We build and maintain spot-welding fixtures for vehicle body plants. We want one standard pneumatic locating pin unit: it pushes a pin up into a hole in a pressed panel, holds it there during welding and draws it back.

1. Quantity: about 1,000 a year.
2. Stroke 40 mm, at 300 mm/s with throttles in our cell. Pin and carrier weigh up to 3 kg.
3. At 5 bar it is rated 700 N outward and at least 500 N back, as pressure times area. The supply never exceeds 6 bar.
4. With the pin out, it carries 200 N from any side, 70 mm above the top of the unit's body. Free play there is at most 0.2 mm each way. The carrier must not turn.
5. Our carriers have a flat back 38 mm high, with two M6 threads 30 mm apart. Each thread lies midway between two 6 mm dowels, 25 mm apart in height.
6. It bolts to our bracket by its front or its back: four M6 screws, 30 mm across by 32 mm high, and two 6 mm dowels 30 mm apart, midway between the rows. The bracket's pad is 50 mm high and ends 11 mm above the upper screws.
7. Room, retracted, without hoses and cable: 120 mm wide, 55 mm deep, 230 mm high. Mass at most 1.8 kg, as one fitter holds it in place.
8. Air ports are G1/8. Air and cable connect on the left or the right, and our workshop can change the side.
9. Both end positions are signalled: 24 V DC, two PNP outputs, four-pin A-coded M12 plug.
10. It works among weld spatter and the strong magnetic fields of welding guns.
11. Air seals last two million strokes, and are changed with the body still on its bracket.
12. The maker is a machine-building firm with machining, sheet-metal and welding shops. It has regular suppliers of castings, forgings, extrusions, mouldings, heat treatment, coatings and standard parts.

## Design

**What the pin asks of the cylinder**

At 5 bar, 700 N needs 1,400 mm² of piston. The pin and carrier weigh only about 30 N, so lifting is easy. The hard case is the side load: 200 N, 70 mm above the body, with the pin out. It decides the guides, and play at the pin matters more than strength.

**Two rods, so that the carrier cannot turn**

A single 16 mm rod with a key would resist turning at a radius of 8 mm. Two rods on the carrier's own 30 mm pitch resist it at 15 mm, so the same clearance lets the carrier turn about half as far. The carrier also bolts straight to them, without a head plate. Each rod has a flat 3 mm from its axis, two reamed 6 mm holes and a 6.6 mm screw hole between them.

**An oval piston under them**

A round piston would need a 42.2 mm bore. Two 12 mm stems on 30 mm pitch already reach 42 mm across, which leaves no room for a seal groove. With 3 mm of groove outside the stems, the bore grows to 48 mm and the tube to 52.5 mm. That leaves only 1.25 mm on each side within the 55 mm allowed, and a bore of 1,810 mm² uses over a quarter more air than 700 N needs. Two separate cylinders would need 29.9 mm bores on 30 mm pitch, with no wall between them.

An oval bore of 54.5 x 29.5 mm has 1,421 mm², which gives 710 N at 5 bar. The stems take 226 mm² from the return side, which leaves 597 N. I estimate 50 N of seal friction from each.

**Guides inside the housing**

Rods that pass through the end cap could be guided far apart. Their tails would need another 40 mm below, so the 207 mm unit would become about 247 mm high, against 230 mm allowed. I therefore guide each rod twice above the piston. A 16 mm bush sits just under the scraper, and a 12 mm bush guides the stem 67.5 mm lower.

The load acts 81 mm above the middle of the upper bush. The lower bushes together carry 200 × 81 / 67.5 = 240 N, and the upper ones 440 N. Shared by two rods, that is 220 / (16 × 12) = 1.1 N/mm² on each upper bush and 120 / (12 × 8) = 1.25 N/mm² on each lower one, which is little for a lined bush: at rest it takes over 100.

With 0.075 mm of clearance in an average bush, the pin moves 0.0375 × (1 + 2 × 81 / 67.5) = 0.13 mm each way. The fit of the lower gland adds about 0.02 mm. I estimate another 0.07 mm of bending under load.

**A thin tube held at its ends**

The flats of an oval tube bulge under pressure. A 3 mm wall inside the same outline would leave 1,316 mm² and only 658 N. I keep 2.25 mm and sink each end 1.2 mm into a groove, in the housing and in the end cap, so that the grooves centre the tube and hold its flats in. I estimate 75 MPa and up to 0.15 mm of bulge at 6 bar. The free lips of the piston seal reach 0.35 mm beyond the bore and follow it.

Four M4 screws run outside the tube, in the corners that its round ends leave free. At 6 bar they share 853 N, or 213 N each. Tightened to 2.5 N m, each clamps with about 3 kN.

**Piston and stops**

The stems are screwed to one piston. One stem seat is 12 mm and the other 12.2 mm, so that the piston cannot force the rods against their guides. Polyurethane bumpers stop it: one of 14 mm below and two of 11 mm above. A central bumper on top would overhang the bores for the rod glands; the two smaller ones land on full metal. At 6 bar they carry 853 / 190 = 4.5 N/mm².

**Glands that come out from below**

Each stem passes through a brass carrier with a lip seal, a bush and a wiper. Air pushes the carrier up against a shoulder, so its circlip holds little. The room above is vented by an 8.5 mm cross hole, and the wiper keeps dirt from there out of the stem bush. Where the rod leaves the housing, a bought cartridge with a brass scraper removes spatter.

**Seeing the ends among welding guns**

Magnetic switches on the tube would be simpler, but welding fields can trip them. I use two inductive heads that look at steel.

A ground 6 mm bridge passes through both rods and keeps their flats in one plane. It has an 8 mm steel target at each end, and the one on the sensor's side passes the heads with a gap of 0.7 mm. Each head lies 2.5 mm beyond the target's end position and switches about 1 mm before the end of the stroke. Its slot allows 1 mm of setting each way.

**One housing for left and right**

The housing has the same windows, threads and ports at both ends, so sensor and cover can change places. The upper ports lie 10 mm off the middle, because a port on the middle would break into the gland's bore. The mounting faces are 42 mm apart, which leaves 1.1 mm between an M6 drill point and the rod's way. The top plate overhangs them by 4 mm and rests on the bracket's pad.

**Making a thousand a year**

- Housing, end cap, piston and sensor adapter are milled from 6061-T6. A cast housing would need a tool and still have every seat machined. In steel the housing would be about 1 kg heavier, and the unit would miss its 1.8 kg. The seat of each rod bush and the bore that centres the gland below it are bored in one set-up, so that they line up.
- The tube is an oval 6063-T6 extrusion, with bore and ends milled, then hard anodised and the bore polished.
- The rods are turned, milled and ground from hardened shaft steel, then chromed 0.025 mm thick on their round faces. Each bush is measured once it is pressed in, and each rod is ground again to suit its own two. Rod and gland are both marked for their side. We record the sizes, so that spare rods are ground to them too.
- Carriers, bridge and targets are turned. The piston seal is moulded in nitrile. Cover and rating plate are laser cut.

Bushes, scrapers, the other seals, bumpers, screws, the throttle and the sensor module are bought.

**Air and wires**

At 300 mm/s the upper side moves air at 1,195 × 300 / 9.6 = 37 m/s through its 3.5 mm passage, which is moderate. The heads' leads end in a keyed plug behind the module. No cable moves.

**Assembly and seal change**

Bushes and scrapers are pressed in from above, and the glands go in from below. The rods enter stem first, then come bridge, piston, tube and end cap. The sensor and the rating plate follow, then the label, the throttle and the shipping caps.

To change air seals, the fitter takes off the lower hose, then the four long screws, cap, tube and piston, all from below. The circlips cannot be squeezed out of their grooves while the 12 mm stems stand in them, so sensor, cover and bridge come off next, and the rods are lifted clear. Circlips and glands then come out from below, and the housing stays on its bracket. Each gland and rod must go back on its own side, as the rod is ground to suit that gland's bush.

**Check against the brief**

- 1,000 a year: the processes suit it; not costed.
- Stroke: met, 40 mm. 300 mm/s with 3 kg: to be tested with throttles.
- Force: met, 710 N out for 700 and 597 N back for 500, as rated; about 660 N and 545 N should reach the pin.
- 6 bar: to be tested, for the tube's bulge above all.
- Side load: met for strength at rest. The rod is weakest at the bridge's hole, with about 47 MPa. Trebled for the hole's edge, that is 141 MPa, against some 340 MPa at which plain shaft steel yields. Fatigue isn't shown: it has to be worked out with a radius in the stem's relief groove, which is drawn with sharp corners.
- Free play: about 0.15 mm of the 0.2 mm when new, with average bushes, but not yet shown for the loosest. Where bushes with 0.12 mm of clearance meet, they alone would use up 0.2 mm. Each rod, spares included, is therefore ground to suit its measured bushes, with at most 0.10 mm of clearance: 0.05 × 3.4 + 0.02 = 0.19 mm. Each unit is gauged. That leaves 0.01 mm, less than the gland's estimated share, and 0.006 mm of wear in the bushes uses it up. The rods must be ground closer, by an allowance that a wear test has to give.
- Turning: held by the two rods, apart from bush clearance, which allows about 0.05 / 15 rad = 0.2° each way; to be tested.
- Carrier and bracket: met. The flats are 39.5 mm long for your 38, and the 50 mm pad has 55 mm of room.
- Room: met, 106 x 50 x 207 mm within 120 x 55 x 230. Mass: met, 1.6 kg of 1.8.
- Ports and change of side: met. The cable's plug points to the front or the back; please confirm that your bracket leaves it room there.
- Signals: met by the bought module, with two PNP outputs at 10 to 30 V on a four-pin A-coded M12 plug. Immunity to welding fields: to be tested.
- Spatter, and two million strokes: to be tested.
- Seal change on the bracket: to be tested, as the glands give a puller no grip. They are pushed out from above instead, through the rod bush, by a brass bar, not in the model yet, that comes with your first delivery. It is 15.8 mm thick and 140 mm long, and its end is bored to 14 mm to clear the lip of the stem wiper. The pressed scrapers are harder to replace.

Three weak spots stay open. Air alone holds the pin, so it is free when the cell vents; if you need it held then, a rod lock must be added. The vent hole is open to dust and needs a porous plug. The sensor's guard wall means that the module must be lifted off to swivel its plug; if your workshop can't work that way, the wall must be cut back.

The first of these can hurt: with an open lower port, up to 3 kg could drop 40 mm onto a hand. A one-way throttle is therefore screwed into the lower port itself, and your hose goes into the throttle's own G1/8 thread. We set it for 300 mm/s, so that even if the hose comes off the pin lands only as hard as from about 300² / (2 × 9,810) = 5 mm; to be tested with 3 kg. When your workshop changes the side, the throttle must move with the hose.

design.py (build123d, millimetres) builds the pieces and their assembly, and ends with product, the parts list, where each made piece names the folder of its shop programs. Its other words: bodies: what moves as one, the first standing still; joins: how the copies of a body hold; joints: a tree, each at 0 in the pose drawn; flexible: thin and springy; stops: copies that meet at the end of a range; cables: drawn only; order: each copy with the way it comes from, and how far; show: about six seconds of the product at work; stands: false if it is held, hung or bolted down; mounted: what a wall, door or bench holds; carries: the load of its use; yearly: how many are made in a year; spec: the ratings, loads, sizes and flows of such a product; drives: what moves each axis; tools: tool points with their payload. Part 1 of 2:

FILE: design.py
"""Twin-rod pneumatic locating pin unit: size 40, 40 mm stroke, inductive end-position sensing.

An oval piston drives two guided rods that carry the user's locating pin. Air at the end cap
extends them, air at the housing retracts them. It is drawn retracted.
"""

import math
from collections import namedtuple

from build123d import *


# ---------------------------------------------------------------- holes and screws
Thread = namedtuple("Thread", "d pitch drill mouth clear")
M3 = Thread(3, 0.5, 2.5, 3.4, 3.4)
M4 = Thread(4, 0.7, 3.3, 4.5, 4.5)
M5 = Thread(5, 0.8, 4.2, 5.8, 5.5)
M6 = Thread(6, 1, 5, 6.6, 6.6)
G18 = Thread(9.728, 0.907, 8.8, 10.2, None)  # G1/8 air port, ISO 228
Tapped = namedtuple("Tapped", "thread depth drilled")
SCREW_HEADS = {3: (5.5, 2.5), 4: (7, 3), 5: (8.5, 4), 6: (10, 5)}  # ISO 4762: head diameter, key
DRILL_POINT = 140
EDGE = 0.3  # edge break
LEAD_IN = 0.5  # chamfer at the mouth of a seat
OVERSIZE = 0.09  # of scraper cages, stem wipers and port caps, on the diameter

# ---------------------------------------------------------------- the axis
STROKE = 40
ROD_PITCH = 30
ROD_X = (-ROD_PITCH / 2, ROD_PITCH / 2)
RATED_BAR, MAX_BAR = 5, 6
SIDE_LOAD = 200

# ---------------------------------------------------------------- tube and end cap
TUBE_L, TUBE_W, TUBE_H = 59, 34, 56  # high between end cap and housing
TUBE_WALL = 2.25
BORE_L, BORE_W = TUBE_L - 2 * TUBE_WALL, TUBE_W - 2 * TUBE_WALL
TUBE_SUNK, TUBE_PLAY = 1.2, 0.05  # each end stands in a groove that centres it and holds its flats in against the pressure
REGISTER_WALL, REGISTER_H = 2.05, 1.5  # the ends are milled outside to fit those grooves
TUBE_LENGTH = TUBE_H + 2 * TUBE_SUNK
TUBE_LEAD, TUBE_LEAD_ANGLE = 1, 20  # cone in each end: leads the piston seal in and squeezes the O-ring
TUBE_LEAD_L = TUBE_LEAD / math.tan(math.radians(TUBE_LEAD_ANGLE))
SPIGOT_H, SPIGOT_PLAY, TUBE_CORD = 1, 0.15, 1.2  # the O-ring lies round the spigot's foot
SPIGOT_L, SPIGOT_W = BORE_L - 2 * SPIGOT_PLAY, BORE_W - 2 * SPIGOT_PLAY
TUBE_RING_ROOM = (TUBE_LEAD + SPIGOT_PLAY) * (1 - math.tan(math.radians(TUBE_LEAD_ANGLE / 2)))  # the cord is squeezed by 21%
TUBE_RING_Z = TUBE_SUNK - TUBE_RING_ROOM / 2  # from the face beside the groove
CAP_L, CAP_W, CAP_H = 62, 44, 14
CAP_RELIEF_R, CAP_RELIEF_H = 4.5, 5  # corner recesses for the screw heads
CAP_PORT_Z = 7
CAP_PORT = Tapped(G18, 8.8, 13)
CAP_AIR_D, CAP_AIR_X = 4, 20  # from each port up into the cylinder
TIE_PITCH_X, TIE_PITCH_Y, TIE_L = 54, 36, 75  # tightened crosswise to 2.5 N m
TIE_THREAD_L, TIE_RUN_OUT_D, TIE_RUN_OUT_L = 21, 3.5, 1.5  # neck between rolled thread and plain shank
TIE_AT = [(sx * TIE_PITCH_X / 2, sy * TIE_PITCH_Y / 2) for sx, sy in ((-1, -1), (1, -1), (1, 1), (-1, 1))]
LABEL_W, LABEL_H, LABEL_T, LABEL_R = 27.5, 54, 0.1, 2.5

# ---------------------------------------------------------------- housing, heights from its underside
HOUSING_L, HOUSING_W, HOUSING_H = 68, 50, 92
TOP_PLATE_T, BLOCK_H = 10, 27
FACE_W = 42  # across the mounting faces
NECK_L, NECK_H = 60, 40
NECK_TOP = HOUSING_H - TOP_PLATE_T
NECK_Z = NECK_TOP - NECK_H
MOUNT_PITCH_X, MOUNT_PITCH_Z, DOWEL_Z = 30, 32, HOUSING_H - 37  # fixture face: 4 x M6 on 30 x 32, 2 x 6 H7
MOUNT_HOLE = Tapped(M6, 9, 10.5)  # depth
DOWEL_D, DOWEL_DEPTH, DOWEL_DRILL, DOWEL_DRILLED = 6, 9, 5.8, 10  # depth
CROSS_HOLE_D, CROSS_HOLE_Z = 8.5, 36  # vents the room round the bridge
WINDOW_W, WINDOW_H, WINDOW_Z, WINDOW_R = 13, 54, 46.5, 2
WING_W, WING_H, WING_Z, WING_R = 30, 20, 37, 3
WINDOW_FLOOR = 28  # from the axis
SLOT_W, SLOT_H = 10, 52  # joins the two windows, and leaves a ledge all round for the cover
COVER_SCREW_PITCH, COVER_HOLE = 20, Tapped(M4, 7.6, 8.7)
ADAPTER_SCREWS = ((-15, 69), (15, 23.5))  # y and z on the sensor side; the cover side is the same, turned round
ADAPTER_HOLES = (Tapped(M5, 8.3, 9.5), Tapped(M5, 12.3, 13.5))  # depth
PORT_Y, PORT_Z = -10, 7.5  # on the sensor side
PORT = Tapped(G18, 8.8, 10.2)  # flat-bottomed
AIR_D, AIR_X, AIR_Y = 3.5, 6, -12.2  # passage from the port past the seal carrier
AIR_OVERRUN = 2
TIE_HOLE = Tapped(M4, 11.2, 12.5)
RECESS_W, RECESS_H, RECESS_DEPTH, RECESS_R = 62.5, 22, 3, 3  # for the rating plate
PLATE_W, PLATE_H, PLATE_T, PLATE_R, PLATE_Z = 60, 18, 0.46, 0.5, 11
RIVET_AT = ((-23, 6), (23, -6))  # from the middle of the plate
RIVET_D, RIVET_L, RIVET_HEAD_D, RIVET_HEAD_H = 2.5, 5, 4.4, 1.5  # ISO 8746
RIVET_CLEAR, RIVET_DRILLED = 2.8, 5.8

# ---------------------------------------------------------------- guides and seals in the housing
Bush = namedtuple("Bush", "bore od length")
ROD_BUSH, STEM_BUSH = Bush(16, 18, 12), Bush(12, 14, 8)  # ISO 3547 in H7 seats
SCRAPER_D, SCRAPER_H = 24, 5  # cartridge in an H7 seat
BUSH_CHAMFER, BUSH_JOINT = 0.2, 0.2
CAGE_WALL, CAGE_FLOOR, WIPER_H, SCRAPER_RING_H, RETAINER_BORE, ENERGISER = 0.8, 0.6, 2, 1.8, 17.6, (19.4, 1.5)
SCRAPER_Z = HOUSING_H - SCRAPER_H
ROD_BUSH_Z = SCRAPER_Z - ROD_BUSH.length
ROD_WAY_D = 17  # H7, bored in line with the rod bush's seat; it centres the seal carrier's nose
CLIP_BORE, CLIP_GROOVE_D, CLIP_GROOVE_W, CLIP_EDGE, CLIP_T = 20, 21, 1.1, 1.5, 1  # DIN 472 20 x 1
CLIP_LUG, CLIP_BACK, CLIP_EYE, CLIP_GAP = 4.2, 2.3, 2, 5  # the lugs clear the stem
CLIP_Z = CLIP_EDGE - SPIGOT_H
CARRIER_SEAT_D, CARRIER_D, CARRIER_H, CARRIER_BORE = 19, 18.8, 8.5, 12.4
NOSE_D, NOSE_H, CARRIER_EDGE = 16.95, 10, 0.2  # as turned: stem bush and stem wiper, pressed in, swell the nose to a close sliding fit
STEM_WIPER_D, STEM_WIPER_H, STEM_WIPER_LIP = 15, 2.5, 0.8
CARRIER_L = CARRIER_H + NOSE_H
STEM_WIPER_Z = CARRIER_L - STEM_WIPER_H  # from the carrier's underside
STEM_BUSH_Z = STEM_WIPER_Z - STEM_BUSH.length
CARRIER_Z = CLIP_Z + CLIP_T
CARRIER_SEAT_TOP = CARRIER_Z + CARRIER_H + 0.1
SEAL_D, SEAL_H, SEAL_GROOVE_W, SEAL_GROOVE_Z, SEAL_LIP = 17, 3, 3.4, 1, 0.2  # lip seal 12 x 17 x 3
CARRIER_RING, CARRIER_GROOVE_D, CARRIER_GROOVE_W, CARRIER_GROOVE_Z = (16.5, 1.5), 16.6, 2, 5.4

# ---------------------------------------------------------------- piston, heights from its underside
PISTON_H, PISTON_PLAY = 12, 0.35
PISTON_GROOVE_Z, PISTON_GROOVE_W, PISTON_GROOVE_DEPTH = 1.2, 4.5, 3  # depth from the tube's bore
PISTON_SEAL_W, PISTON_SEAL_BAND, PISTON_SEAL_GRIP = 4.2, 0.9, 0.05  # the band that is stretched onto the groove's root
PISTON_SEAL_WEB, PISTON_SEAL_VALLEY, PISTON_SEAL_HOLLOW = 2, 0.45, 0.4  # the web stays so far inside the bore
LIP_OVER, LIP_SPAN, LIP_ROOT, LIP_TIP = 0.35, 3.4, 0.95, 0.7  # free lips: beyond the bore, edge to edge, thicknesses
STRIP_GROOVE_Z, STRIP_GROOVE_W = 6.8, 4.1
STRIP_W, STRIP_T, STRIP_PLAY, STRIP_GAP = 4, 1.5, 0.15, 2
STEM_SEATS, STEM_SEAT_DEPTH = (12, 12.2), 4.5  # the second floats, so that the guides can't bind
STEM_RING, STEM_GROOVE_D, STEM_GROOVE_W, STEM_GROOVE_Z = (12, 1.5), 14.4, 2, 9
PISTON_CBORE_D, PISTON_CBORE_H, PISTON_SCREW_L, LOW_HEAD_H = 11, 4.2, 12, 4  # DIN 7984 M6
BUMPER_D, BUMPER_H, BUMPER_SUNK = 14, 3, 2  # one in the middle of the underside
TOP_BUMPER_D, TOP_BUMPER_PITCH = 11, 13  # two on top, which land on the full face beside the circlip bores
TOP_BUMPER_AT = [(0, side * TOP_BUMPER_PITCH / 2) for side in (-1, 1)]
BUMPER_NIP, BUMPER_UNDERCUT = 0.5, 8  # dovetailed seats: so much narrower at the mouth; degrees a side

# ---------------------------------------------------------------- rods, lengths from the stem's end
ROD_D, STEM_D = 15.95, 11.95  # ground sizes before chroming; each rod is then ground to suit its measured bushes
ROD_PROJECTION, ROD_CHAMFER = 45, 0.7
STEM_L = 69
WAIST_D, WAIST_L, WAIST_LEAD_L, WAIST_EDGE = 15, 8, 1.8, 0.2  # keeps the bridge's hole off the scraper's lips, and leads them onto the rod
STEM_LEAD_L, STEM_LEAD = 1.2, 0.35  # lead-in for the lip seal
STEM_RELIEF_D, STEM_RELIEF_W = 11.4, 1.1  # grinding relief
STEM_HOLE = Tapped(M6, 10.5, 13.5)
FLAT_Y, FLAT_L = 3, 39.5
PIN_HOLE_FIRST, PIN_HOLE_PITCH = 7, 12.5  # pin carrier face: 2 x 6 H7 and one M6 screw
PIN_CBORE_D, PIN_CBORE_Y = 12, -3
BRIDGE_SEAT_D, BRIDGE_D, BRIDGE_FLOAT = 6, 5.99, 0.1  # g6 pin in H7 cross holes; its float to each side
BRIDGE_THREAD, BRIDGE_SCREW_L = Tapped(M3, 8, 10), 8
TARGET_D, TARGET_REACH = 8, 12.5  # reach from the rod's axis
TARGET_CBORE_D, TARGET_WEB = 6, 1
TARGET_BACK = WAIST_D / 2 + BRIDGE_FLOAT
TARGET_SEAT = TARGET_REACH - M3.d
BRIDGE_END = TARGET_SEAT - TARGET_WEB
BRIDGE_L = ROD_PITCH + 2 * BRIDGE_END

# ---------------------------------------------------------------- cover and port fittings
COVER_T, COVER_W, COVER_H, COVER_R = 1.52, 12, 53, 1.8
COVER_WING_W, COVER_WING_H, COVER_SCREW_L = 29, 16, 8
PLUG_L, PLUG_COLLAR_D, PLUG_COLLAR_H, PLUG_KEY, PLUG_SOCKET = 8, 14, 3, 5, 5  # DIN 908 G1/8
PLUG_RING_BORE, PLUG_RING_T = 10.2, 1  # DIN 7603 10 x 14 x 1
TAB_FLANGE_D = 2 * CAP_PORT_Z  # a little small, so that the unit stands flat on its end cap
TAB_T, TAB_PLUG_L, TAB_WALL = 1.2, 6, 1  # the plug grips the crests of the thread but is drawn at its major diameter
TAB_W, TAB_SLOT_W, TAB_L, TAB_BAR_D, TAB_BAR_L = 12.5, 6, 22, 3.2, 13.5
TAB_LEAN = 17
THROTTLE_D, THROTTLE_L, THROTTLE_STUD_L, THROTTLE_BORE = 14, 24, 6, 4  # in the lower port, so that the pin can't drop if the hose comes off
THROTTLE_KEY, THROTTLE_FLAT_L, THROTTLE_FLAT_Z = 12, 6, 1.5  # two flats for a spanner
THROTTLE_SOCKET, THROTTLE_SOCKET_L, THROTTLE_SOCKET_Z = 2.5, 3, 10.5  # sets the needle

# ---------------------------------------------------------------- sensor adapter, in the housing's coordinates
ADAPTER_Z0, ADAPTER_Z1, ADAPTER_STEP_Z = 18, 81.5, NECK_Z + 1
ADAPTER_FACE, GUARD_FACE = 48, 58.5  # from the axis
GUARD_Y, GUARD_Z = 13.3, 32.3  # wall beside the sensor; the module is lifted off to swivel its connector block
ROOF_Y0, ROOF_Y1, ROOF_T = -5, 7, 2  # wall above the sensor
POCKET_FLOOR, POCKET_H, POCKET_PLAY = 40, 38, 0.1  # room for heads and leads
PILOT_W, PILOT_L, PILOT_H, PILOT_R, PILOT_Z = WING_W - 0.2, 6, 2, 1, 33  # centres it in the window
SOCKET_HOLE_D = 6.2  # takes the module's socket, which clocks the module on its one screw
HEAD_HOLE = Tapped(M3, 5, 6)
ADAPTER_SCREW_L, SENSOR_SCREW_L, HEAD_SCREW_L = 25, 20, 6

# ---------------------------------------------------------------- sensor: x from its back, y and z from its screw
SENSOR_Z = 55.3
SENSOR_DEPTH, SENSOR_Y0, SENSOR_Y1, SENSOR_Z0, SENSOR_Z1 = 18.5, -4.7, 12.8, -7.3, 23
SENSOR_R, SENSOR_NOTCH_D, SENSOR_SEAT = 0.7, 9.4, 13.7
SENSOR_Y = (SENSOR_Y0 + SENSOR_Y1) / 2
SENSOR_WALL, SENSOR_LID_T = 1.4, 1.5
LENS_W, LENS_H, LENS_Z, LENS_RISE, LENS_GROOVE = 12.5, 12.5, 13.3, 1.2, 0.2
BOARD_X, BOARD_T = 14.5, 1
LED_SIZE, CHIP_SIZE, TRANSISTOR_SIZE = (3.2, 1.6, 1.1), (4, 5, 1.5), (1.3, 2.9, 1)
SWIVEL_H, SWIVEL_INSET = 2, 0.7
SWIVEL_X, SWIVEL_Y, SWIVEL_BORE, BLOCK_ROOM = 10, 7.4, 4, 11  # way of the wires
BLOCK_SIZE, BLOCK_R, BLOCK_FRAME = 14, 10, 0.8  # connector block
LUG_W, LUG_H = 1.6, 1.3  # index lug on the block, in line with its pivot
LOCK_SCREW_AT, LOCK_SCREW_L, LOCK_CBORE_D = (3.7, -1), 16, 5.8  # locks the block from below
BLOCK_Z = SENSOR_Z0 - SWIVEL_H - BLOCK_SIZE / 2
M12_D, M12_X, M12_L, M12_BORE, M12_DEPTH = 12, 11, 15, 8.3, 9  # M12 x 1 A-coded plug, IEC 61076-2-101
M12_PIN_D, M12_PIN_L, M12_PIN_CIRCLE, M12_INSERT_T = 1, 6.5, 5, 3
DUST_CAP_D, DUST_CAP_L, DUST_FLANGE_D, DUST_FLANGE_T = 13.6, 10, 17, 1
HEAD_D, SENSING_GAP = 6.5, 0.7
HEAD_FOOT_T, HEAD_FOOT_R, HEAD_SCREW_Y, HEAD_SCREW_Z = 2, 3.5, 8, 3  # its screw lies aside, and toward the middle of the stroke
HEAD_L = POCKET_FLOOR - ROD_PITCH / 2 - TARGET_REACH - SENSING_GAP
SWITCH_OFFSET = 3.5  # a head switches when the target half covers it, with their axes so far apart
SWITCH_EARLY, HEAD_ADJUST = 1, 1  # it is set in its slot to switch so far before the end of the stroke; travel each way
SOCKET_Y, SOCKET_Z, SOCKET_D, SOCKET_L = 8.3, -2.3, 6, 7  # on the module's back, for the heads' plug
HEAD_PLUG_D, HEAD_PLUG_FLAT, HEAD_PLUG_IN, HEAD_PLUG_GRIP = 4.4, 0.5, 5, 3  # keyed by its flat
LEAD_D, LEAD_PITCH, LEAD_BEND, INNER_LEAD_Y = 1.6, 1.8, 5, 9.8
WIRE_D, WIRE_PITCH, WIRE_BEND = 0.8, 1.2, 4

# ---------------------------------------------------------------- heights in the unit, retracted
Z_TUBE = CAP_H
Z_HOUSING = Z_TUBE + TUBE_H
Z_PISTON = Z_TUBE + SPIGOT_H + BUMPER_H - BUMPER_SUNK
Z_ROD = Z_PISTON + PISTON_H - STEM_SEAT_DEPTH
ROD_L = Z_HOUSING + HOUSING_H + ROD_PROJECTION - Z_ROD
PIN_HOLES = [ROD_L - PIN_HOLE_FIRST - k * PIN_HOLE_PITCH for k in range(3)]
BRIDGE_HOLE = STEM_L + WAIST_L / 2
Z_BRIDGE = Z_ROD + BRIDGE_HOLE
HEAD_OUT = SWITCH_OFFSET - SWITCH_EARLY  # each head lies so far beyond the target's end position
HEAD_Z = {-1: Z_BRIDGE - Z_HOUSING - HEAD_OUT, 1: Z_BRIDGE - Z_HOUSING + STROKE + HEAD_OUT}  # in the housing: retracted, extended
HEAD_SCREWS = [(end * HEAD_SCREW_Y, z - end * HEAD_SCREW_Z) for end, z in HEAD_Z.items()]
POCKET_W = HEAD_SCREW_Y + 2 * (HEAD_FOOT_R + POCKET_PLAY)
POCKETS = [(end * HEAD_SCREW_Y / 2, z + end * (HEAD_ADJUST + HEAD_FOOT_R - POCKET_H / 2)) for end, z in HEAD_Z.items()]
PISTON_AREA = (BORE_L - BORE_W) * BORE_W + math.pi * BORE_W**2 / 4

ON_BASE = (Align.CENTER, Align.CENTER, Align.MIN)
UNDER_TOP = (Align.CENTER, Align.CENTER, Align.MAX)


def point_length(d, angle=DRILL_POINT):
    return d / 2 / math.tan(math.radians(angle / 2))


def turned(*profile):
    """A solid of revolution about z, from (radius, z) corners."""
    with BuildPart() as solid:
        with BuildSketch(Plane.XZ) as section:
            with BuildLine():
                Polyline(*profile, close=True)
            make_face()
        revolve(section.sketch, Axis.Z)
    return solid.part


def drilled_hole(d, depth, mouth=None):
    """The room of a blind hole below z = 0, with its chamfer and its drill point."""
    rim = [(mouth / 2, 0), (d / 2, (d - mouth) / 2)] if mouth else [(d / 2, 0)]
    return turned((0, 0), *rim, (d / 2, -depth), (0, -depth - point_length(d)))


def flat_seat(d, depth):
    """The room of a flat-bottomed seat below z = 0, with its lead-in."""
    return turned((0, 0), (d / 2 + EDGE, 0), (d / 2, -EDGE), (d / 2, -depth), (0, -depth))


def tapped_hole(hole, flat=False):
    """The room of a blind thread below z = 0: chamfer, thread, core hole."""
    t = hole.thread
    return turned((0, 0), (t.mouth / 2, 0), (t.d / 2, (t.d - t.mouth) / 2), (t.d / 2, -hole.depth), (t.drill / 2, -hole.depth),
                  (t.drill / 2, -hole.drilled), (0, -hole.drilled - (0 if flat else point_length(t.drill))))


def oval(inset=0):
    """Length and width of an outline that lies so far inside the tube's bore."""
    return BORE_L - 2 * inset, BORE_W - 2 * inset


def oval_ring(outer, inner, height):
    """A band on z = 0 between two outlines, each given by its inset from the tube's bore."""
    with BuildPart() as band:
        with BuildSketch() as outline:
            SlotOverall(*oval(outer))
            SlotOverall(*oval(inner), mode=Mode.SUBTRACT)
        extrude(outline.sketch, amount=height)
    return band.part


def oval_path(inset=0):
    """The line round the tube's bore, from the middle of its back."""
    x, r = (BORE_L - BORE_W) / 2, BORE_W / 2 - inset
    with BuildLine(mode=Mode.PRIVATE) as path:
        Line((0, r), (x, r))
        ThreePointArc((x, r), (x + r, 0), (x, -r))
        Line((x, -r), (-x, -r))
        ThreePointArc((-x, -r), (-x - r, 0), (-x, r))
        Line((-x, r), (0, r))
    return path.wire()


def oval_sweep(*profile):
    """A ring round the tube's bore, from (inset, z) corners."""
    with BuildPart() as ring:
        with BuildSketch(Plane.YZ) as section:
            with BuildLine():
                Polyline(*[(BORE_W / 2 - inset, z) for inset, z in profile], close=True)
            make_face()
        sweep(section.sketch, path=oval_path())
    return ring.part


def tube_groove():
    """The room of one tube end below z = 0, with the lead-ins of its rim and of the spigot."""
    rim = -REGISTER_WALL - TUBE_PLAY
    return oval_sweep((rim - EDGE, 0), (rim, -EDGE), (rim, -TUBE_SUNK), (SPIGOT_PLAY, -TUBE_SUNK), (SPIGOT_PLAY, SPIGOT_H - EDGE),
                      (SPIGOT_PLAY + EDGE, SPIGOT_H), (rim - EDGE, SPIGOT_H))


def bumper_floor(d):
    return d - BUMPER_NIP + 2 * BUMPER_SUNK * math.tan(math.radians(BUMPER_UNDERCUT))


def narrow_face(side, x):
    """A plane that looks out of the sensor side (1) or the cover side (-1); its own y is the height."""
    return Plane((side * x, 0, 0), x_dir=(0, side, 0), z_dir=(side, 0, 0))


def broad_face(side, y):
    """A plane that looks out of the back (1) or the front (-1); its own y is the height."""
    return Plane((0, side * y, 0), x_dir=(-side, 0, 0), z_dir=(0, side, 0))


def rod_bore():
    """One rod's way through the housing: scraper, rod bush, seal carrier and circlip."""
    way, seat, mouth, groove, groove_top = ROD_WAY_D / 2, CARRIER_SEAT_D / 2, CLIP_BORE / 2, CLIP_GROOVE_D / 2, CLIP_Z + CLIP_GROOVE_W
    return turned(
        (0, HOUSING_H), (SCRAPER_D / 2 + LEAD_IN, HOUSING_H), (SCRAPER_D / 2, HOUSING_H - LEAD_IN), (SCRAPER_D / 2, SCRAPER_Z),
        (ROD_BUSH.od / 2 + LEAD_IN, SCRAPER_Z), (ROD_BUSH.od / 2, SCRAPER_Z - LEAD_IN), (ROD_BUSH.od / 2, ROD_BUSH_Z),
        (way, ROD_BUSH_Z), (way, CARRIER_SEAT_TOP + EDGE), (way + EDGE, CARRIER_SEAT_TOP), (seat, CARRIER_SEAT_TOP),
        (seat, groove_top + EDGE), (seat + EDGE, groove_top), (groove, groove_top), (groove, CLIP_Z), (mouth, CLIP_Z),
        (mouth, EDGE - SPIGOT_H), (mouth + EDGE, -SPIGOT_H), (0, -SPIGOT_H))


# ================================================================ made pieces
def make_housing():
    def on_the_outside(edge):
        c = edge.center()
        reach = (abs(c.X) - HOUSING_L / 2, abs(c.Y) - HOUSING_W / 2)
        return max(reach) > -0.01

    with BuildPart() as housing:
        Box(HOUSING_L, HOUSING_W, HOUSING_H, align=ON_BASE)
        for side in (-1, 1):
            with BuildSketch(broad_face(side, FACE_W / 2)):  # mounting face between two locating shoulders
                with Locations((0, (BLOCK_H + NECK_TOP) / 2)):
                    Rectangle(HOUSING_L, NECK_TOP - BLOCK_H)
            extrude(amount=HOUSING_W, mode=Mode.SUBTRACT)
            with BuildSketch(narrow_face(side, NECK_L / 2)):
                with Locations((0, NECK_Z + NECK_H / 2)):
                    Rectangle(HOUSING_W, NECK_H)
            extrude(amount=HOUSING_L, mode=Mode.SUBTRACT)
        chamfer(housing.edges().filter_by(on_the_outside), EDGE)

        with BuildSketch():  # spigot and groove for the tube
            SlotOverall(*oval())
        extrude(amount=-SPIGOT_H)
        with Locations(Rot(180, 0, 0)):
            add(tube_groove(), mode=Mode.SUBTRACT)
        with Locations(*[(x, 0) for x in ROD_X]):
            add(rod_bore(), mode=Mode.SUBTRACT)
        with Locations(*[Location((x, y, 0), (180, 0, 0)) for x, y in TIE_AT]):
            add(tapped_hole(TIE_HOLE), mode=Mode.SUBTRACT)

        with BuildSketch(Plane.YZ):  # the way of bridge and targets
            with Locations((0, WINDOW_Z)):
                SlotOverall(SLOT_H, SLOT_W, rotation=90)
        extrude(amount=HOUSING_L, both=True, mode=Mode.SUBTRACT)

        for side in (-1, 1):  # both narrow faces are alike, so that sensor and cover can change places
            with BuildSketch(narrow_face(side, WINDOW_FLOOR)):
                with Locations((0, WINDOW_Z)):
                    RectangleRounded(WINDOW_W, WINDOW_H, WINDOW_R)
                with Locations((0, WING_Z)):
                    RectangleRounded(WING_W, WING_H, WING_R)
            extrude(amount=HOUSING_L, mode=Mode.SUBTRACT)
            with Locations(narrow_face(side, WINDOW_FLOOR) * Pos(0, WING_Z)):
                with GridLocations(COVER_SCREW_PITCH, 0, 2, 1):
                    add(tapped_hole(COVER_HOLE), mode=Mode.SUBTRACT)
            for (y, z), hole, length in zip(ADAPTER_SCREWS, ADAPTER_HOLES, (NECK_L, HOUSING_L)):
                with Locations(narrow_face(side, length / 2) * Pos(y, z)):
                    add(tapped_hole(hole), mode=Mode.SUBTRACT)
            with Locations(narrow_face(side, HOUSING_L / 2) * Pos(PORT_Y, PORT_Z)):
                add(tapped_hole(PORT, flat=True), mode=Mode.SUBTRACT)
            with Locations(narrow_face(side, HOUSING_L / 2) * Pos(AIR_Y, PORT_Z)):
                add(drilled_hole(AIR_D, HOUSING_L / 2 - AIR_X + AIR_OVERRUN), mode=Mode.SUBTRACT)
            with Locations(Location((side * AIR_X, side * AIR_Y, -SPIGOT_H), (180, 0, 0))):
                add(drilled_hole(AIR_D, SPIGOT_H + PORT_Z + AIR_OVERRUN), mode=Mode.SUBTRACT)

        for side in (-1, 1):  # fixture faces
            with Locations(broad_face(side, FACE_W / 2) * Pos(0, DOWEL_Z)):
                with GridLocations(MOUNT_PITCH_X, MOUNT_PITCH_Z, 2, 2):
                    add(tapped_hole(MOUNT_HOLE), mode=Mode.SUBTRACT)
                with GridLocations(MOUNT_PITCH_X, 0, 2, 1):
                    add(drilled_hole(DOWEL_DRILL, DOWEL_DRILLED, DOWEL_D + 2 * EDGE), mode=Mode.SUBTRACT)
                    Cylinder(DOWEL_D / 2, DOWEL_DEPTH, align=UNDER_TOP, mode=Mode.SUBTRACT)
            with Locations(broad_face(side, FACE_W / 2) * Pos(0, CROSS_HOLE_Z)):
                CounterSinkHole(CROSS_HOLE_D / 2, CROSS_HOLE_D / 2 + EDGE, FACE_W / 2, 90)

        plate_seat = broad_face(1, HOUSING_W / 2 - RECESS_DEPTH)
        with BuildSketch(plate_seat):  # open at the underside
            RectangleRounded(RECESS_W, 2 * RECESS_H, RECESS_R)
        extrude(amount=RECESS_DEPTH, mode=Mode.SUBTRACT)
        with Locations(*[plate_seat * Pos(-x, PLATE_Z + z) for x, z in RIVET_AT]):
            add(drilled_hole(RIVET_D, RIVET_DRILLED), mode=Mode.SUBTRACT)
    return housing.part


def make_rod():
    rod_r, waist_r, stem_r, relief_r = ROD_D / 2, WAIST_D / 2, STEM_D / 2, STEM_RELIEF_D / 2
    with BuildPart() as rod:
        with BuildSketch(Plane.XZ):
            with BuildLine():
                Polyline((0, 0), (stem_r - STEM_LEAD, 0), (stem_r, STEM_LEAD_L), (stem_r, STEM_L - STEM_RELIEF_W),
                         (relief_r, STEM_L - STEM_RELIEF_W), (relief_r, STEM_L), (waist_r - WAIST_EDGE, STEM_L), (waist_r, STEM_L + WAIST_EDGE),
                         (waist_r, STEM_L + WAIST_L), (rod_r, STEM_L + WAIST_L + WAIST_LEAD_L),
                         (rod_r, ROD_L - ROD_CHAMFER), (rod_r - ROD_CHAMFER, ROD_L), (0, ROD_L), close=True)
            make_face()
        revolve(axis=Axis.Z)
        with Locations(Rot(180, 0, 0)):
            add(tapped_hole(STEM_HOLE), mode=Mode.SUBTRACT)
        with Locations(narrow_face(-1, waist_r) * Pos(0, BRIDGE_HOLE)):  # parallel to the flat
            CounterSinkHole(BRIDGE_SEAT_D / 2, BRIDGE_SEAT_D / 2 + EDGE, ROD_D, 90)
        flat = broad_face(1, FLAT_Y)
        with BuildSketch(flat):  # seat of the pin carrier
            with Locations((0, ROD_L)):
                Rectangle(2 * ROD_D, 2 * FLAT_L)
        extrude(amount=ROD_D, mode=Mode.SUBTRACT)
        for z, d in zip(PIN_HOLES, (DOWEL_D, M6.clear, DOWEL_D)):
            with Locations(flat * Pos(0, z)):
                CounterSinkHole(d / 2, d / 2 + EDGE, ROD_D, 90)
        with Locations(broad_face(-1, -PIN_CBORE_Y) * Pos(0, PIN_HOLES[1])):
            Cylinder(PIN_CBORE_D / 2, ROD_D, align=ON_BASE, mode=Mode.SUBTRACT)
            Cone(M6.clear / 2, M6.clear / 2 + EDGE, EDGE, align=UNDER_TOP, mode=Mode.SUBTRACT)
    return rod.part


def make_tube():
    """The bore is milled to size and polished. Both ends are alike."""
    with BuildPart() as tube:
        add(oval_ring(-TUBE_WALL, 0, TUBE_LENGTH))
        with Locations(Pos(), Location((0, 0, TUBE_LENGTH), (180, 0, 0))):
            add(oval_ring(-2 * TUBE_WALL, -REGISTER_WALL, REGISTER_H), mode=Mode.SUBTRACT)
            add(oval_sweep((-TUBE_LEAD, 0), (0, TUBE_LEAD_L), (TUBE_LEAD, 0)), mode=Mode.SUBTRACT)
    return tube.part


def make_end_cap():
    with BuildPart() as cap:
        Box(CAP_L, CAP_W, CAP_H, align=ON_BASE)
        chamfer(cap.edges(), EDGE)
        with BuildSketch():  # the screw heads stay above the underside
            with Locations(*[(x + math.copysign(CAP_RELIEF_R, x), y + math.copysign(CAP_RELIEF_R, y)) for x, y in TIE_AT]):
                RectangleRounded(4 * CAP_RELIEF_R, 4 * CAP_RELIEF_R, CAP_RELIEF_R)
        extrude(amount=CAP_RELIEF_H, mode=Mode.SUBTRACT)
        with Locations(*[(x, y, CAP_H) for x, y in TIE_AT]):
            Hole(M4.clear / 2)
        with BuildSketch(Plane.XY.offset(CAP_H)):
            SlotOverall(*oval())
        extrude(amount=SPIGOT_H)
        with Locations((0, 0, CAP_H)):
            add(tube_groove(), mode=Mode.SUBTRACT)
        for side in (-1, 1):
            with Locations(narrow_face(side, CAP_L / 2) * Pos(0, CAP_PORT_Z)):
                add(tapped_hole(CAP_PORT), mode=Mode.SUBTRACT)
            with Locations((side * CAP_AIR_X, 0, CAP_H + SPIGOT_H)):
                add(drilled_hole(CAP_AIR_D, CAP_H + SPIGOT_H - CAP_PORT_Z), mode=Mode.SUBTRACT)
    return cap.part


def make_piston():
    with BuildPart() as piston:
        with BuildSketch():
            SlotOverall(*oval(PISTON_PLAY))
        extrude(amount=PISTON_H)
        chamfer(piston.edges().filter_by(Plane.XY), EDGE)
        with Locations((0, 0, PISTON_GROOVE_Z)):
            add(oval_ring(0, PISTON_GROOVE_DEPTH, PISTON_GROOVE_W), mode=Mode.SUBTRACT)
        with Locations((0, 0, STRIP_GROOVE_Z)):
            add(oval_ring(0, STRIP_T + STRIP_PLAY, STRIP_GROOVE_W), mode=Mode.SUBTRACT)
        for x, seat in zip(ROD_X, STEM_SEATS):
            with Locations((x, 0, PISTON_H)):
                add(flat_seat(seat, STEM_SEAT_DEPTH), mode=Mode.SUBTRACT)
            with Locations((x, 0, STEM_GROOVE_Z)):
                Cylinder(STEM_GROOVE_D / 2, STEM_GROOVE_W, align=ON_BASE, mode=Mode.SUBTRACT)
            with Locations(Location((x, 0, 0), (180, 0, 0))):
                CounterBoreHole(M6.clear / 2, PISTON_CBORE_D / 2, PISTON_CBORE_H)
        for d, places in ((BUMPER_D, [Rot(180, 0, 0)]), (TOP_BUMPER_D, [Pos(x, y, PISTON_H) for x, y in TOP_BUMPER_AT])):
            with Locations(*places):
                add(flat_seat(d - BUMPER_NIP, BUMPER_SUNK), mode=Mode.SUBTRACT)
                Cone(bumper_floor(d) / 2, (d - BUMPER_NIP) / 2, BUMPER_SUNK, align=UNDER_TOP, mode=Mode.SUBTRACT)
    return piston.part


def make_piston_seal():
    """Two hollow lips, one for each direction, which the air presses on the greased tube. Drawn as moulded."""
    root, band, heel = PISTON_GROOVE_DEPTH + PISTON_SEAL_GRIP, PISTON_GROOVE_DEPTH - PISTON_SEAL_BAND, PISTON_SEAL_VALLEY + LIP_ROOT
    face, web, edge = PISTON_SEAL_W / 2, PISTON_SEAL_WEB / 2, LIP_SPAN / 2
    half = [(root, face - EDGE), (root - EDGE, face), (band, face), (heel + PISTON_SEAL_HOLLOW, web), (heel, web),
            (LIP_TIP - LIP_OVER, edge + LIP_TIP / 2), (-LIP_OVER, edge), (PISTON_SEAL_VALLEY, web - LIP_ROOT / 2)]
    with BuildPart() as seal:
        add(oval_sweep(*half, *[(inset, -z) for inset, z in half[::-1]]))
    return seal.part


def make_seal_carrier():
    """Rod gland: lip seal below, stem bush on a shoulder, stem wiper on top."""
    bore, body, nose, bush, wiper = CARRIER_BORE / 2, CARRIER_D / 2, NOSE_D / 2, STEM_BUSH.od / 2, STEM_WIPER_D / 2
    with BuildPart() as carrier:
        with BuildSketch(Plane.XZ):
            with BuildLine():
                Polyline((bore + EDGE, 0), (body - EDGE, 0), (body, EDGE), (body, CARRIER_H - CARRIER_EDGE), (body - CARRIER_EDGE, CARRIER_H),
                         (nose, CARRIER_H), (nose, CARRIER_L - EDGE), (nose - EDGE, CARRIER_L), (wiper + EDGE, CARRIER_L), (wiper, CARRIER_L - EDGE),
                         (wiper, STEM_WIPER_Z), (bush + CARRIER_EDGE, STEM_WIPER_Z), (bush, STEM_WIPER_Z - EDGE), (bush, STEM_BUSH_Z),
                         (bore, STEM_BUSH_Z), (bore, EDGE), close=True)
            make_face()
        revolve(axis=Axis.Z)
        with Locations((0, 0, SEAL_GROOVE_Z)):
            Cylinder(SEAL_D / 2, SEAL_GROOVE_W, align=ON_BASE, mode=Mode.SUBTRACT)
        with BuildSketch(Plane.XY.offset(CARRIER_GROOVE_Z)):
            Circle(CARRIER_D)
            Circle(CARRIER_GROOVE_D / 2, mode=Mode.SUBTRACT)
        extrude(amount=CARRIER_GROOVE_W, mode=Mode.SUBTRACT)
    return carrier.part


def make_bridge():
    """A fitted pin through both rods: it keeps their flats in one plane, and leaves their pitch to the guides."""
    with BuildPart() as bridge:
        Cylinder(BRIDGE_D / 2, BRIDGE_L)
        chamfer(bridge.edges().filter_by(GeomType.CIRCLE), EDGE)
        with Locations(Pos(0, 0, BRIDGE_L / 2), Location((0, 0, -BRIDGE_L / 2), (180, 0, 0))):
            add(tapped_hole(BRIDGE_THREAD), mode=Mode.SUBTRACT)
    return bridge.part


def make_target():
    """The steel flag that the sensing heads see, screwed to the bridge's end; its origin is on the rod's axis."""
    with BuildPart() as target:
        with Locations((0, 0, TARGET_BACK)):
            Cylinder(TARGET_D / 2, TARGET_REACH - TARGET_BACK, align=ON_BASE)
        with Locations((0, 0, TARGET_REACH)):
            CounterBoreHole(M3.clear / 2, TARGET_CBORE_D / 2, TARGET_REACH - TARGET_SEAT)
        Cylinder(BRIDGE_SEAT_D / 2, BRIDGE_END, align=ON_BASE, mode=Mode.SUBTRACT)
    return target.part


def make_cover():
    with BuildPart() as cover:
        with BuildSketch() as outline:
            with Locations((0, WINDOW_Z - WING_Z)):
                Rectangle(COVER_W, COVER_H)
            Rectangle(COVER_WING_W, COVER_WING_H)
            fillet(outline.vertices(), COVER_R)
            with GridLocations(COVER_SCREW_PITCH, 0, 2, 1):
                Circle(M4.clear / 2, mode=Mode.SUBTRACT)
        extrude(amount=COVER_T)
    return cover.part


def make_rating_plate():
    with BuildPart() as plate:
        with BuildSketch():
            RectangleRounded(PLATE_W, PLATE_H, PLATE_R)
            with Locations(*[(-x, z) for x, z in RIVET_AT]):
                Circle(RIVET_CLEAR / 2, mode=Mode.SUBTRACT)
        extrude(amount=PLATE_T)
    return plate.part


def make_adapter():
    """Carries the sensor outside and its heads inside; its origin is the housing's."""
    back, foot, face = (Plane.YZ.offset(x) for x in (NECK_L / 2, HOUSING_L / 2, ADAPTER_FACE))
    floor = Plane((POCKET_FLOOR, 0, 0), x_dir=(0, -1, 0), z_dir=(-1, 0, 0))
    from_corner = (Align.MIN, Align.MIN)
    with BuildPart() as adapter:
        with BuildSketch(back):
            with Locations((-FACE_W / 2, ADAPTER_Z0)):
                Rectangle(FACE_W, ADAPTER_Z1 - ADAPTER_Z0, align=from_corner)
        extrude(amount=ADAPTER_FACE - NECK_L / 2)
        with BuildSketch(foot):  # follows the step of the housing
            Rectangle(FACE_W, 2 * ADAPTER_STEP_Z)
        extrude(amount=-HOUSING_L, mode=Mode.SUBTRACT)
        with BuildSketch(foot):
            with Locations((0, PILOT_Z)):
                RectangleRounded(PILOT_W, PILOT_L, PILOT_R)
        extrude(amount=-PILOT_H)
        with BuildSketch(face):  # walls that keep weld spatter off the sensor
            with Locations((GUARD_Y, GUARD_Z)):
                Rectangle(FACE_W / 2 - GUARD_Y, ADAPTER_Z1 - GUARD_Z, align=from_corner)
            with Locations((ROOF_Y0, ADAPTER_Z1 - ROOF_T)):
                Rectangle(ROOF_Y1 - ROOF_Y0, ROOF_T, align=from_corner)
        extrude(amount=GUARD_FACE - ADAPTER_FACE)
        chamfer(adapter.faces().sort_by(Axis.X)[0].edges(), EDGE)
        chamfer(adapter.faces().group_by(Axis.X)[-1].edges(), EDGE)
        with BuildSketch(floor):  # the sides of each pocket guide the foot of one head
            with Locations(*[(-y, z) for y, z in POCKETS]):
                RectangleRounded(POCKET_W, POCKET_H, HEAD_FOOT_R)
        extrude(amount=POCKET_FLOOR, mode=Mode.SUBTRACT)
        with Locations(face * Pos(SOCKET_Y, SENSOR_Z + SOCKET_Z)):  # the module covers it
            CounterSinkHole(SOCKET_HOLE_D / 2, SOCKET_HOLE_D / 2 + EDGE, ADAPTER_FACE - POCKET_FLOOR, 90)
        with Locations(*[floor * Pos(-y, z) for y, z in HEAD_SCREWS]):
            add(tapped_hole(HEAD_HOLE), mode=Mode.SUBTRACT)
        with Locations(*[face * Pos(y, z) for y, z in ADAPTER_SCREWS]):
            Cylinder(M5.clear / 2, ADAPTER_FACE, align=UNDER_TOP, mode=Mode.SUBTRACT)
        with Locations(face * Pos(0, SENSOR_Z)):
            CounterSinkHole(M5.d / 2, M5.mouth / 2, ADAPTER_FACE, 90)
    return adapter.part


# ================================================================ bought pieces
def make_cap_screw(thread, length, low_head=None):
    """ISO 4762, or DIN 7984 with a low head and the next smaller key."""
    d = thread.d
    head, key = SCREW_HEADS[d]
    height, key = (low_head, key - 1) if low_head else (d, key)
    with BuildPart() as screw:
        Cylinder(head / 2, height, align=ON_BASE)
        chamfer(screw.edges().group_by(Axis.Z)[-1], 0.1 * d)
        Cylinder(d / 2, length, align=UNDER_TOP)
        chamfer(screw.edges().group_by(Axis.Z)[0], 0.12 * d)
        with BuildSketch(Plane.XY.offset(height)):
            RegularPolygon(key / 2, 6, major_radius=False, rotation=30)
        extrude(amount=-0.55 * d, mode=Mode.SUBTRACT)
    return screw.part


def make_tie_screw():
    end = TIE_THREAD_L - TIE_L
    with BuildPart() as screw:
        add(make_cap_screw(M4, TIE_L))
        add(turned((M4.d / 2, end), (TIE_RUN_OUT_D / 2, end + EDGE), (TIE_RUN_OUT_D / 2, end + TIE_RUN_OUT_L / 2),
                   (M4.d / 2, end + TIE_RUN_OUT_L), (M4.d, end)), mode=Mode.SUBTRACT)
    return screw.part


def make_o_ring(bore, cord):
    with BuildPart() as ring:
        Torus((bore + cord) / 2, cord / 2)
    return ring.part


def make_tube_ring():
    """A round O-ring as it lies between the spigot, the groove's floor and the tube's cone."""
    inset = SPIGOT_PLAY - TUBE_RING_ROOM / 2
    with BuildPart() as ring:
        with BuildSketch(Plane.YZ):
            with Locations((BORE_W / 2 - inset, 0)):
                Circle(TUBE_CORD / 2)
        sweep(path=oval_path(inset))
    return ring.part


def make_wear_strip():
    with BuildPart() as strip:
        add(oval_ring(STRIP_PLAY, STRIP_PLAY + STRIP_T, STRIP_W))
        with Locations((0, BORE_W / 2)):
            Box(STRIP_GAP, 4 * STRIP_T, 4 * STRIP_W, mode=Mode.SUBTRACT)
    return strip.part


def make_bumper(d):
    """Drawn free; the lip of its dovetailed seat sinks into it."""
    with BuildPart() as bumper:
        Cylinder(d / 2, BUMPER_H, align=ON_BASE)
        chamfer(bumper.edges().filter_by(GeomType.CIRCLE), EDGE)
    return bumper.part


def make_bush(size):
    with BuildPart() as bush:
        Cylinder(size.od / 2, size.length, align=ON_BASE)
        Hole(size.bore / 2)
        chamfer(bush.edges().filter_by(GeomType.CIRCLE), BUSH_CHAMFER)
        with Locations((0, -size.od / 2)):
            Box(BUSH_JOINT, size.od, 3 * size.length, mode=Mode.SUBTRACT)
    return bush.part


def make_stem_seal():
    """U-cup with its lips downward, toward the pressure; drawn free, so that they press."""
    inner, outer = STEM_BUSH.bore / 2, SEAL_D / 2
    middle = (inner + outer) / 2
    return turned((inner + SEAL_LIP, SEAL_H), (inner, SEAL_H / 2), (inner - SEAL_LIP, 0.15 * SEAL_H), (inner + SEAL_LIP, 0), (middle - 0.4, 0),
                  (middle, SEAL_H / 2), (middle + 0.4, 0), (outer - SEAL_LIP, 0), (outer + SEAL_LIP, 0.15 * SEAL_H), (outer, SEAL_H / 2), (outer - SEAL_LIP, SEAL_H))


def make_stem_wiper():
    """Its lip points up, into the room round the bridge; drawn free, so that it presses."""
    stem, heel, outer, top = STEM_BUSH.bore / 2, CARRIER_BORE / 2, (STEM_WIPER_D + OVERSIZE) / 2, STEM_WIPER_H + STEM_WIPER_LIP
    return turned((heel, 0), (outer - SEAL_LIP, 0), (outer, SEAL_LIP), (outer, STEM_WIPER_H), (stem + STEM_WIPER_LIP, STEM_WIPER_H),
                  (stem + SEAL_LIP, top), (stem - SEAL_LIP, top - SEAL_LIP), (heel, STEM_WIPER_H / 2))


def make_circlip():
    outer = CLIP_GROOVE_D / 2
    reach, across = outer - CLIP_LUG + CLIP_EYE, CLIP_GAP / 2 + CLIP_EYE
    turn = math.asin(across / reach)
    with BuildPart() as clip:
        with BuildSketch() as outline:
            Circle(outer + CLIP_BACK)
            with Locations((0, -0.2 * CLIP_BACK)):
                Circle(outer - 0.8 * CLIP_BACK, mode=Mode.SUBTRACT)
            with Locations(Rot(0, 0, math.degrees(turn)) * Pos(-CLIP_GAP / 4, -outer)):
                Rectangle(2 * CLIP_EYE + CLIP_GAP / 2, 2 * CLIP_LUG)
            mirror(about=Plane.YZ)
            Circle(outer, mode=Mode.INTERSECT)
            Rectangle(CLIP_GAP, 2 * outer, align=(Align.CENTER, Align.MAX), mode=Mode.SUBTRACT)
            fillet(outline.vertices(), 0.2 * CLIP_BACK)
            with Locations((0, -reach * math.cos(turn))):
                with GridLocations(2 * across, 0, 2, 1):
                    Circle(CLIP_EYE / 2, mode=Mode.SUBTRACT)
        extrude(amount=CLIP_T)
    return clip.part


def make_scraper_cage():
    outer, inner, hole = (SCRAPER_D + OVERSIZE) / 2, SCRAPER_D / 2 - CAGE_WALL, ROD_WAY_D / 2
    return turned((hole, 0), (outer - EDGE, 0), (outer, EDGE), (outer, SCRAPER_H), (inner, SCRAPER_H), (inner, CAGE_FLOOR), (hole, CAGE_FLOOR))


def make_wiper():
    rod, heel, outer = ROD_BUSH.bore / 2, ROD_WAY_D / 2, SCRAPER_D / 2 - CAGE_WALL
    return turned((heel, 0), (outer, 0), (outer, WIPER_H), (rod, WIPER_H), (rod - SEAL_LIP, 0.8 * WIPER_H))


def make_scraper_ring():
    """Split, with its edge upward."""
    rod, outer = ROD_BUSH.bore / 2, SCRAPER_D / 2 - CAGE_WALL - ENERGISER[1]
    with BuildPart() as ring:
        add(turned((rod + EDGE, 0), (outer, 0), (outer, SCRAPER_RING_H), (rod + 2 * EDGE, SCRAPER_RING_H), (rod + 0.1, SCRAPER_RING_H + CAGE_FLOOR),
                   (rod, SCRAPER_RING_H + CAGE_FLOOR), (rod, SCRAPER_RING_H / 2)))
        with Locations((0, rod)):
            Box(BUSH_JOINT, rod, 2 * SCRAPER_H, mode=Mode.SUBTRACT)
    return ring.part


def make_washer(bore, od, thickness):
    with BuildPart() as washer:
        Cylinder(od / 2, thickness, align=ON_BASE)
        Hole(bore / 2)
    return washer.part


def make_port_plug():
    with BuildPart() as plug:
        Cylinder(G18.d / 2, PLUG_L, align=UNDER_TOP)
        chamfer(plug.edges().group_by(Axis.Z)[0], 0.7 * G18.pitch)
        Cylinder(PLUG_COLLAR_D / 2, PLUG_COLLAR_H, align=ON_BASE)
        chamfer(plug.edges().group_by(Axis.Z)[-1], LEAD_IN)
        with BuildSketch(Plane.XY.offset(PLUG_COLLAR_H)):
            RegularPolygon(PLUG_KEY / 2, 6, major_radius=False, rotation=30)
        extrude(amount=-PLUG_SOCKET, mode=Mode.SUBTRACT)
        with Locations((0, 0, PLUG_COLLAR_H)):
            Cone(0, 0.65 * PLUG_KEY, 0.65 * PLUG_KEY, align=UNDER_TOP, mode=Mode.SUBTRACT)
    return plug.part

def make_throttle():
    """In line with its port, on a captive seal: air enters freely and leaves past a needle, which isn't drawn."""
    with BuildPart() as throttle:
        Cylinder(G18.d / 2, THROTTLE_STUD_L, align=UNDER_TOP)
        chamfer(throttle.edges().group_by(Axis.Z)[0], 0.7 * G18.pitch)
        Cylinder(THROTTLE_D / 2, THROTTLE_L, align=ON_BASE)
        chamfer(throttle.edges().group_by(Axis.Z)[-1], EDGE)
        with Locations((0, 0, THROTTLE_FLAT_Z)):
            with GridLocations(THROTTLE_D + THROTTLE_KEY, 0, 2, 1):
                Box(THROTTLE_D, THROTTLE_D, THROTTLE_FLAT_L, align=ON_BASE, mode=Mode.SUBTRACT)
        with BuildSketch(broad_face(1, THROTTLE_D / 2)):
            with Locations((0, THROTTLE_SOCKET_Z)):
                RegularPolygon(THROTTLE_SOCKET / 2, 6, major_radius=False)
        extrude(amount=-THROTTLE_SOCKET_L, mode=Mode.SUBTRACT)
        with Locations((0, 0, THROTTLE_L)):
            add(tapped_hole(PORT, flat=True), mode=Mode.SUBTRACT)
        Hole(THROTTLE_BORE / 2)
    return throttle.part


def make_port_cap():
    """Shipping plug with a pull tab along +y."""
    with BuildPart() as cap:
        with Locations(Location((0, TAB_L, TAB_T / 2), (0, 90, 0))):
            Cylinder(TAB_BAR_D / 2, TAB_BAR_L)
        fillet(cap.edges().filter_by(GeomType.CIRCLE), TAB_BAR_D / 3)
        with BuildSketch():
            Rectangle(TAB_W, TAB_L, align=(Align.CENTER, Align.MIN))
            Rectangle(TAB_SLOT_W, TAB_L, align=(Align.CENTER, Align.MIN), mode=Mode.SUBTRACT)
            Circle(TAB_FLANGE_D / 2)
        extrude(amount=TAB_T)
        Cylinder((G18.d + OVERSIZE) / 2, TAB_PLUG_L, align=UNDER_TOP)
        chamfer(cap.faces().sort_by(Axis.Z)[0].edges(), LEAD_IN)
        Cylinder(G18.d / 2 - TAB_WALL, TAB_PLUG_L, align=UNDER_TOP, mode=Mode.SUBTRACT)
        with Locations((0, 0, TAB_T)):
            Hole(G18.d / 2 - TAB_WALL, EDGE)
    return cap.part


def make_rivet():
    with BuildPart() as rivet:
        Cylinder(RIVET_D / 2, RIVET_L, align=UNDER_TOP)
        chamfer(rivet.edges().group_by(Axis.Z)[0], EDGE)
        with BuildSketch(Plane.XZ):
            with BuildLine():
                TangentArc((0, RIVET_HEAD_H), (RIVET_HEAD_D / 2, 0), tangent=(1, 0))
                Polyline((RIVET_HEAD_D / 2, 0), (0, 0), (0, RIVET_HEAD_H))
            make_face()
        revolve(axis=Axis.Z)
    return rivet.part


def make_label():
    """Blank film on the tube's front; its origin is the middle of the tube."""
    with BuildPart() as label:
        with Locations((0, 0, -TUBE_H / 2)):
            add(oval_ring(-TUBE_WALL - LABEL_T, -TUBE_WALL, TUBE_H))
        with BuildSketch(Plane.XZ):
            RectangleRounded(LABEL_W, LABEL_H, LABEL_R)
        extrude(amount=TUBE_W, mode=Mode.INTERSECT)
    return label.part


def sensor_room(play=0):
    """Outline of the room inside the sensor, beside and above its screw."""
    y0, y1 = SENSOR_Y0 + SENSOR_WALL + play, SENSOR_Y1 - SENSOR_WALL - play
    z0, z1 = SENSOR_Z0 + SENSOR_WALL + play, SENSOR_Z1 - SENSOR_WALL - play
    boss = SENSOR_NOTCH_D / 2 + SENSOR_WALL / 2 + play
    return (boss, z0), (y1, z0), (y1, z1), (y0, z1), (y0, boss), (boss, boss)


def make_sensor_case():
    with BuildPart() as case:
        with BuildSketch(Plane.YZ):
            with Locations((SENSOR_Y, (SENSOR_Z0 + SENSOR_Z1) / 2)):
                Rectangle(SENSOR_Y1 - SENSOR_Y0, SENSOR_Z1 - SENSOR_Z0)
        extrude(amount=SENSOR_DEPTH)
        fillet(case.edges(), SENSOR_R)
        with Locations((SENSOR_DEPTH / 2, SENSOR_Y, SENSOR_Z0)):  # neck on which the connector block swivels
            Box(SENSOR_DEPTH - 2 * SWIVEL_INSET, SENSOR_Y1 - SENSOR_Y0 - 2 * SWIVEL_INSET, SWIVEL_H, align=UNDER_TOP)
        with BuildSketch(Plane.YZ.offset(SENSOR_SEAT)):  # open recess for the screw's head
            SlotCenterPoint((SENSOR_Y0, 0), (0, 0), SENSOR_NOTCH_D)
        extrude(amount=SENSOR_DEPTH, mode=Mode.SUBTRACT)
        with Locations(Plane.YZ):
            Hole(M5.clear / 2)
        with BuildSketch(Plane.YZ):
            Polygon(*sensor_room(), align=None)
        extrude(amount=SENSOR_DEPTH - SENSOR_WALL, mode=Mode.SUBTRACT)
        with BuildSketch(Plane.YZ.offset(SENSOR_DEPTH)):
            with Locations((SENSOR_Y, LENS_Z)):
                Rectangle(LENS_W, LENS_H)
        extrude(amount=-SENSOR_WALL, mode=Mode.SUBTRACT)
        with Locations((SWIVEL_X, SWIVEL_Y, SENSOR_Z0 + SENSOR_WALL)):
            Cylinder(SWIVEL_BORE / 2, SENSOR_WALL + SWIVEL_H, align=UNDER_TOP, mode=Mode.SUBTRACT)
        with Locations((*LOCK_SCREW_AT, BLOCK_Z - BLOCK_SIZE / 2 + M3.d)):
            Cylinder(M3.d / 2, LOCK_SCREW_L + M3.pitch, align=ON_BASE, mode=Mode.SUBTRACT)
    return case.part


def make_sensor_lens():
    """Domed window in three bands, one for each lamp."""
    with BuildPart() as lens:
        with BuildSketch(Plane.XZ):
            with BuildLine():
                Polyline((0, LENS_H / 2), (-SENSOR_WALL, LENS_H / 2), (-SENSOR_WALL, -LENS_H / 2), (0, -LENS_H / 2))
                dome = ThreePointArc((0, -LENS_H / 2), (LENS_RISE, 0), (0, LENS_H / 2))
            make_face()
            with Locations(dome @ (1 / 3), dome @ (2 / 3)):
                Circle(LENS_GROOVE, mode=Mode.SUBTRACT)
        extrude(amount=LENS_W / 2, both=True)
    return lens.part


def make_sensor_board():
    """Green, yellow and red lamps in front, oscillator chip and two PNP outputs behind."""
    with BuildPart() as board:
        with BuildSketch(Plane.YZ):
            Polygon(*sensor_room(), align=None)
        extrude(amount=BOARD_T)
        with Locations(Plane.YZ.offset(BOARD_T) * Pos(SENSOR_Y, LENS_Z)):
            with GridLocations(0, LENS_H / 3, 1, 3):
                Box(*LED_SIZE, align=ON_BASE)
        with Locations(Plane.YZ * Pos(SENSOR_Y, LENS_Z)):
            Box(*CHIP_SIZE, align=UNDER_TOP)
            with GridLocations(2 * CHIP_SIZE[0], 0, 2, 1):
                Box(*TRANSISTOR_SIZE, align=UNDER_TOP)
    return board.part


def head_plug_outline():
    """Round with one flat, so that the plug enters one way only."""
    with BuildSketch(Plane.YZ) as outline:
        Circle(HEAD_PLUG_D / 2)
        with Locations((HEAD_PLUG_D / 2, 0)):
            Rectangle(2 * HEAD_PLUG_FLAT, HEAD_PLUG_D, mode=Mode.SUBTRACT)
    return outline.sketch


def make_sensor_lid():
    """The module's back, with the socket for the heads' plug."""
    mouth = Pos(-SOCKET_L, SOCKET_Y, SOCKET_Z)
    with BuildPart() as lid:
        with BuildSketch(Plane.YZ):
            Polygon(*sensor_room(), align=None)
        extrude(amount=SENSOR_LID_T)
        with Locations(mouth * Plane.YZ.location):
            Cylinder(SOCKET_D / 2, SOCKET_L, align=ON_BASE)
        chamfer(lid.faces().sort_by(Axis.X)[0].edges(), EDGE)
        extrude(mouth * head_plug_outline(), amount=HEAD_PLUG_IN, mode=Mode.SUBTRACT)
    return lid.part


def make_head_plug():
    """Ends the leads of both heads; its origin is at the socket's mouth."""
    with BuildPart() as plug:
        extrude(head_plug_outline(), amount=HEAD_PLUG_IN)
        chamfer(plug.faces().sort_by(Axis.X)[-1].edges(), EDGE)
        with Locations(Plane.YZ):
            Cylinder(SOCKET_D / 2 - EDGE, HEAD_PLUG_GRIP, align=UNDER_TOP)
    return plug.part


def make_connector_block():
    """Swivel block with the M12 shell toward the front; its origin is level with the plug's axis."""
    width = SENSOR_Y1 - SENSOR_Y0
    mouth = Plane.XZ.offset(M12_L - SENSOR_Y0) * Pos(M12_X, 0)
    with BuildPart() as block:
        with BuildSketch() as outline:
            with Locations((SENSOR_DEPTH / 2, SENSOR_Y)):
                Rectangle(SENSOR_DEPTH, width)
            fillet(outline.vertices().group_by(Axis.Y)[-1].sort_by(Axis.X)[0], BLOCK_R)
        extrude(amount=BLOCK_SIZE / 2, both=True)
        chamfer(block.edges().filter_by(Plane.XY), EDGE)
        with Locations(mouth):
            Cylinder(M12_D / 2, M12_L, align=UNDER_TOP)
        chamfer(block.edges().group_by(Axis.Y)[0], LEAD_IN)
        with BuildSketch(Plane.YZ.offset(SENSOR_DEPTH)):  # wiring room, closed by the face plate
            with Locations((SENSOR_Y, 0)):
                Rectangle(width - 2 * BLOCK_FRAME, BLOCK_SIZE - 2 * BLOCK_FRAME)
        extrude(amount=-BLOCK_ROOM, mode=Mode.SUBTRACT)
        with Locations(mouth):
            Cylinder(M12_BORE / 2, M12_L + BLOCK_FRAME, align=UNDER_TOP, mode=Mode.SUBTRACT)
        with Locations((SWIVEL_X, SWIVEL_Y, 0)):
            Cylinder(SWIVEL_BORE / 2, BLOCK_SIZE, align=ON_BASE, mode=Mode.SUBTRACT)
        with Locations((SENSOR_DEPTH, SENSOR_Y1 - BLOCK_R, BLOCK_SIZE / 2 - EDGE)):
            Box(SWIVEL_INSET, LUG_W, LUG_H + EDGE, align=(Align.MAX, Align.CENTER, Align.MIN))
        with Locations(Location((*LOCK_SCREW_AT, -BLOCK_SIZE / 2), (180, 0, 0))):
            CounterBoreHole(M3.clear / 2, LOCK_CBORE_D / 2, M3.d)
    return block.part


def make_connector_face():
    with BuildPart() as face:
        with BuildSketch(Plane.YZ):
            Rectangle(SENSOR_Y1 - SENSOR_Y0 - 2 * BLOCK_FRAME, BLOCK_SIZE - 2 * BLOCK_FRAME)
        extrude(amount=-SENSOR_WALL)
        chamfer(face.faces().sort_by(Axis.X)[-1].edges(), EDGE)
    return face.part
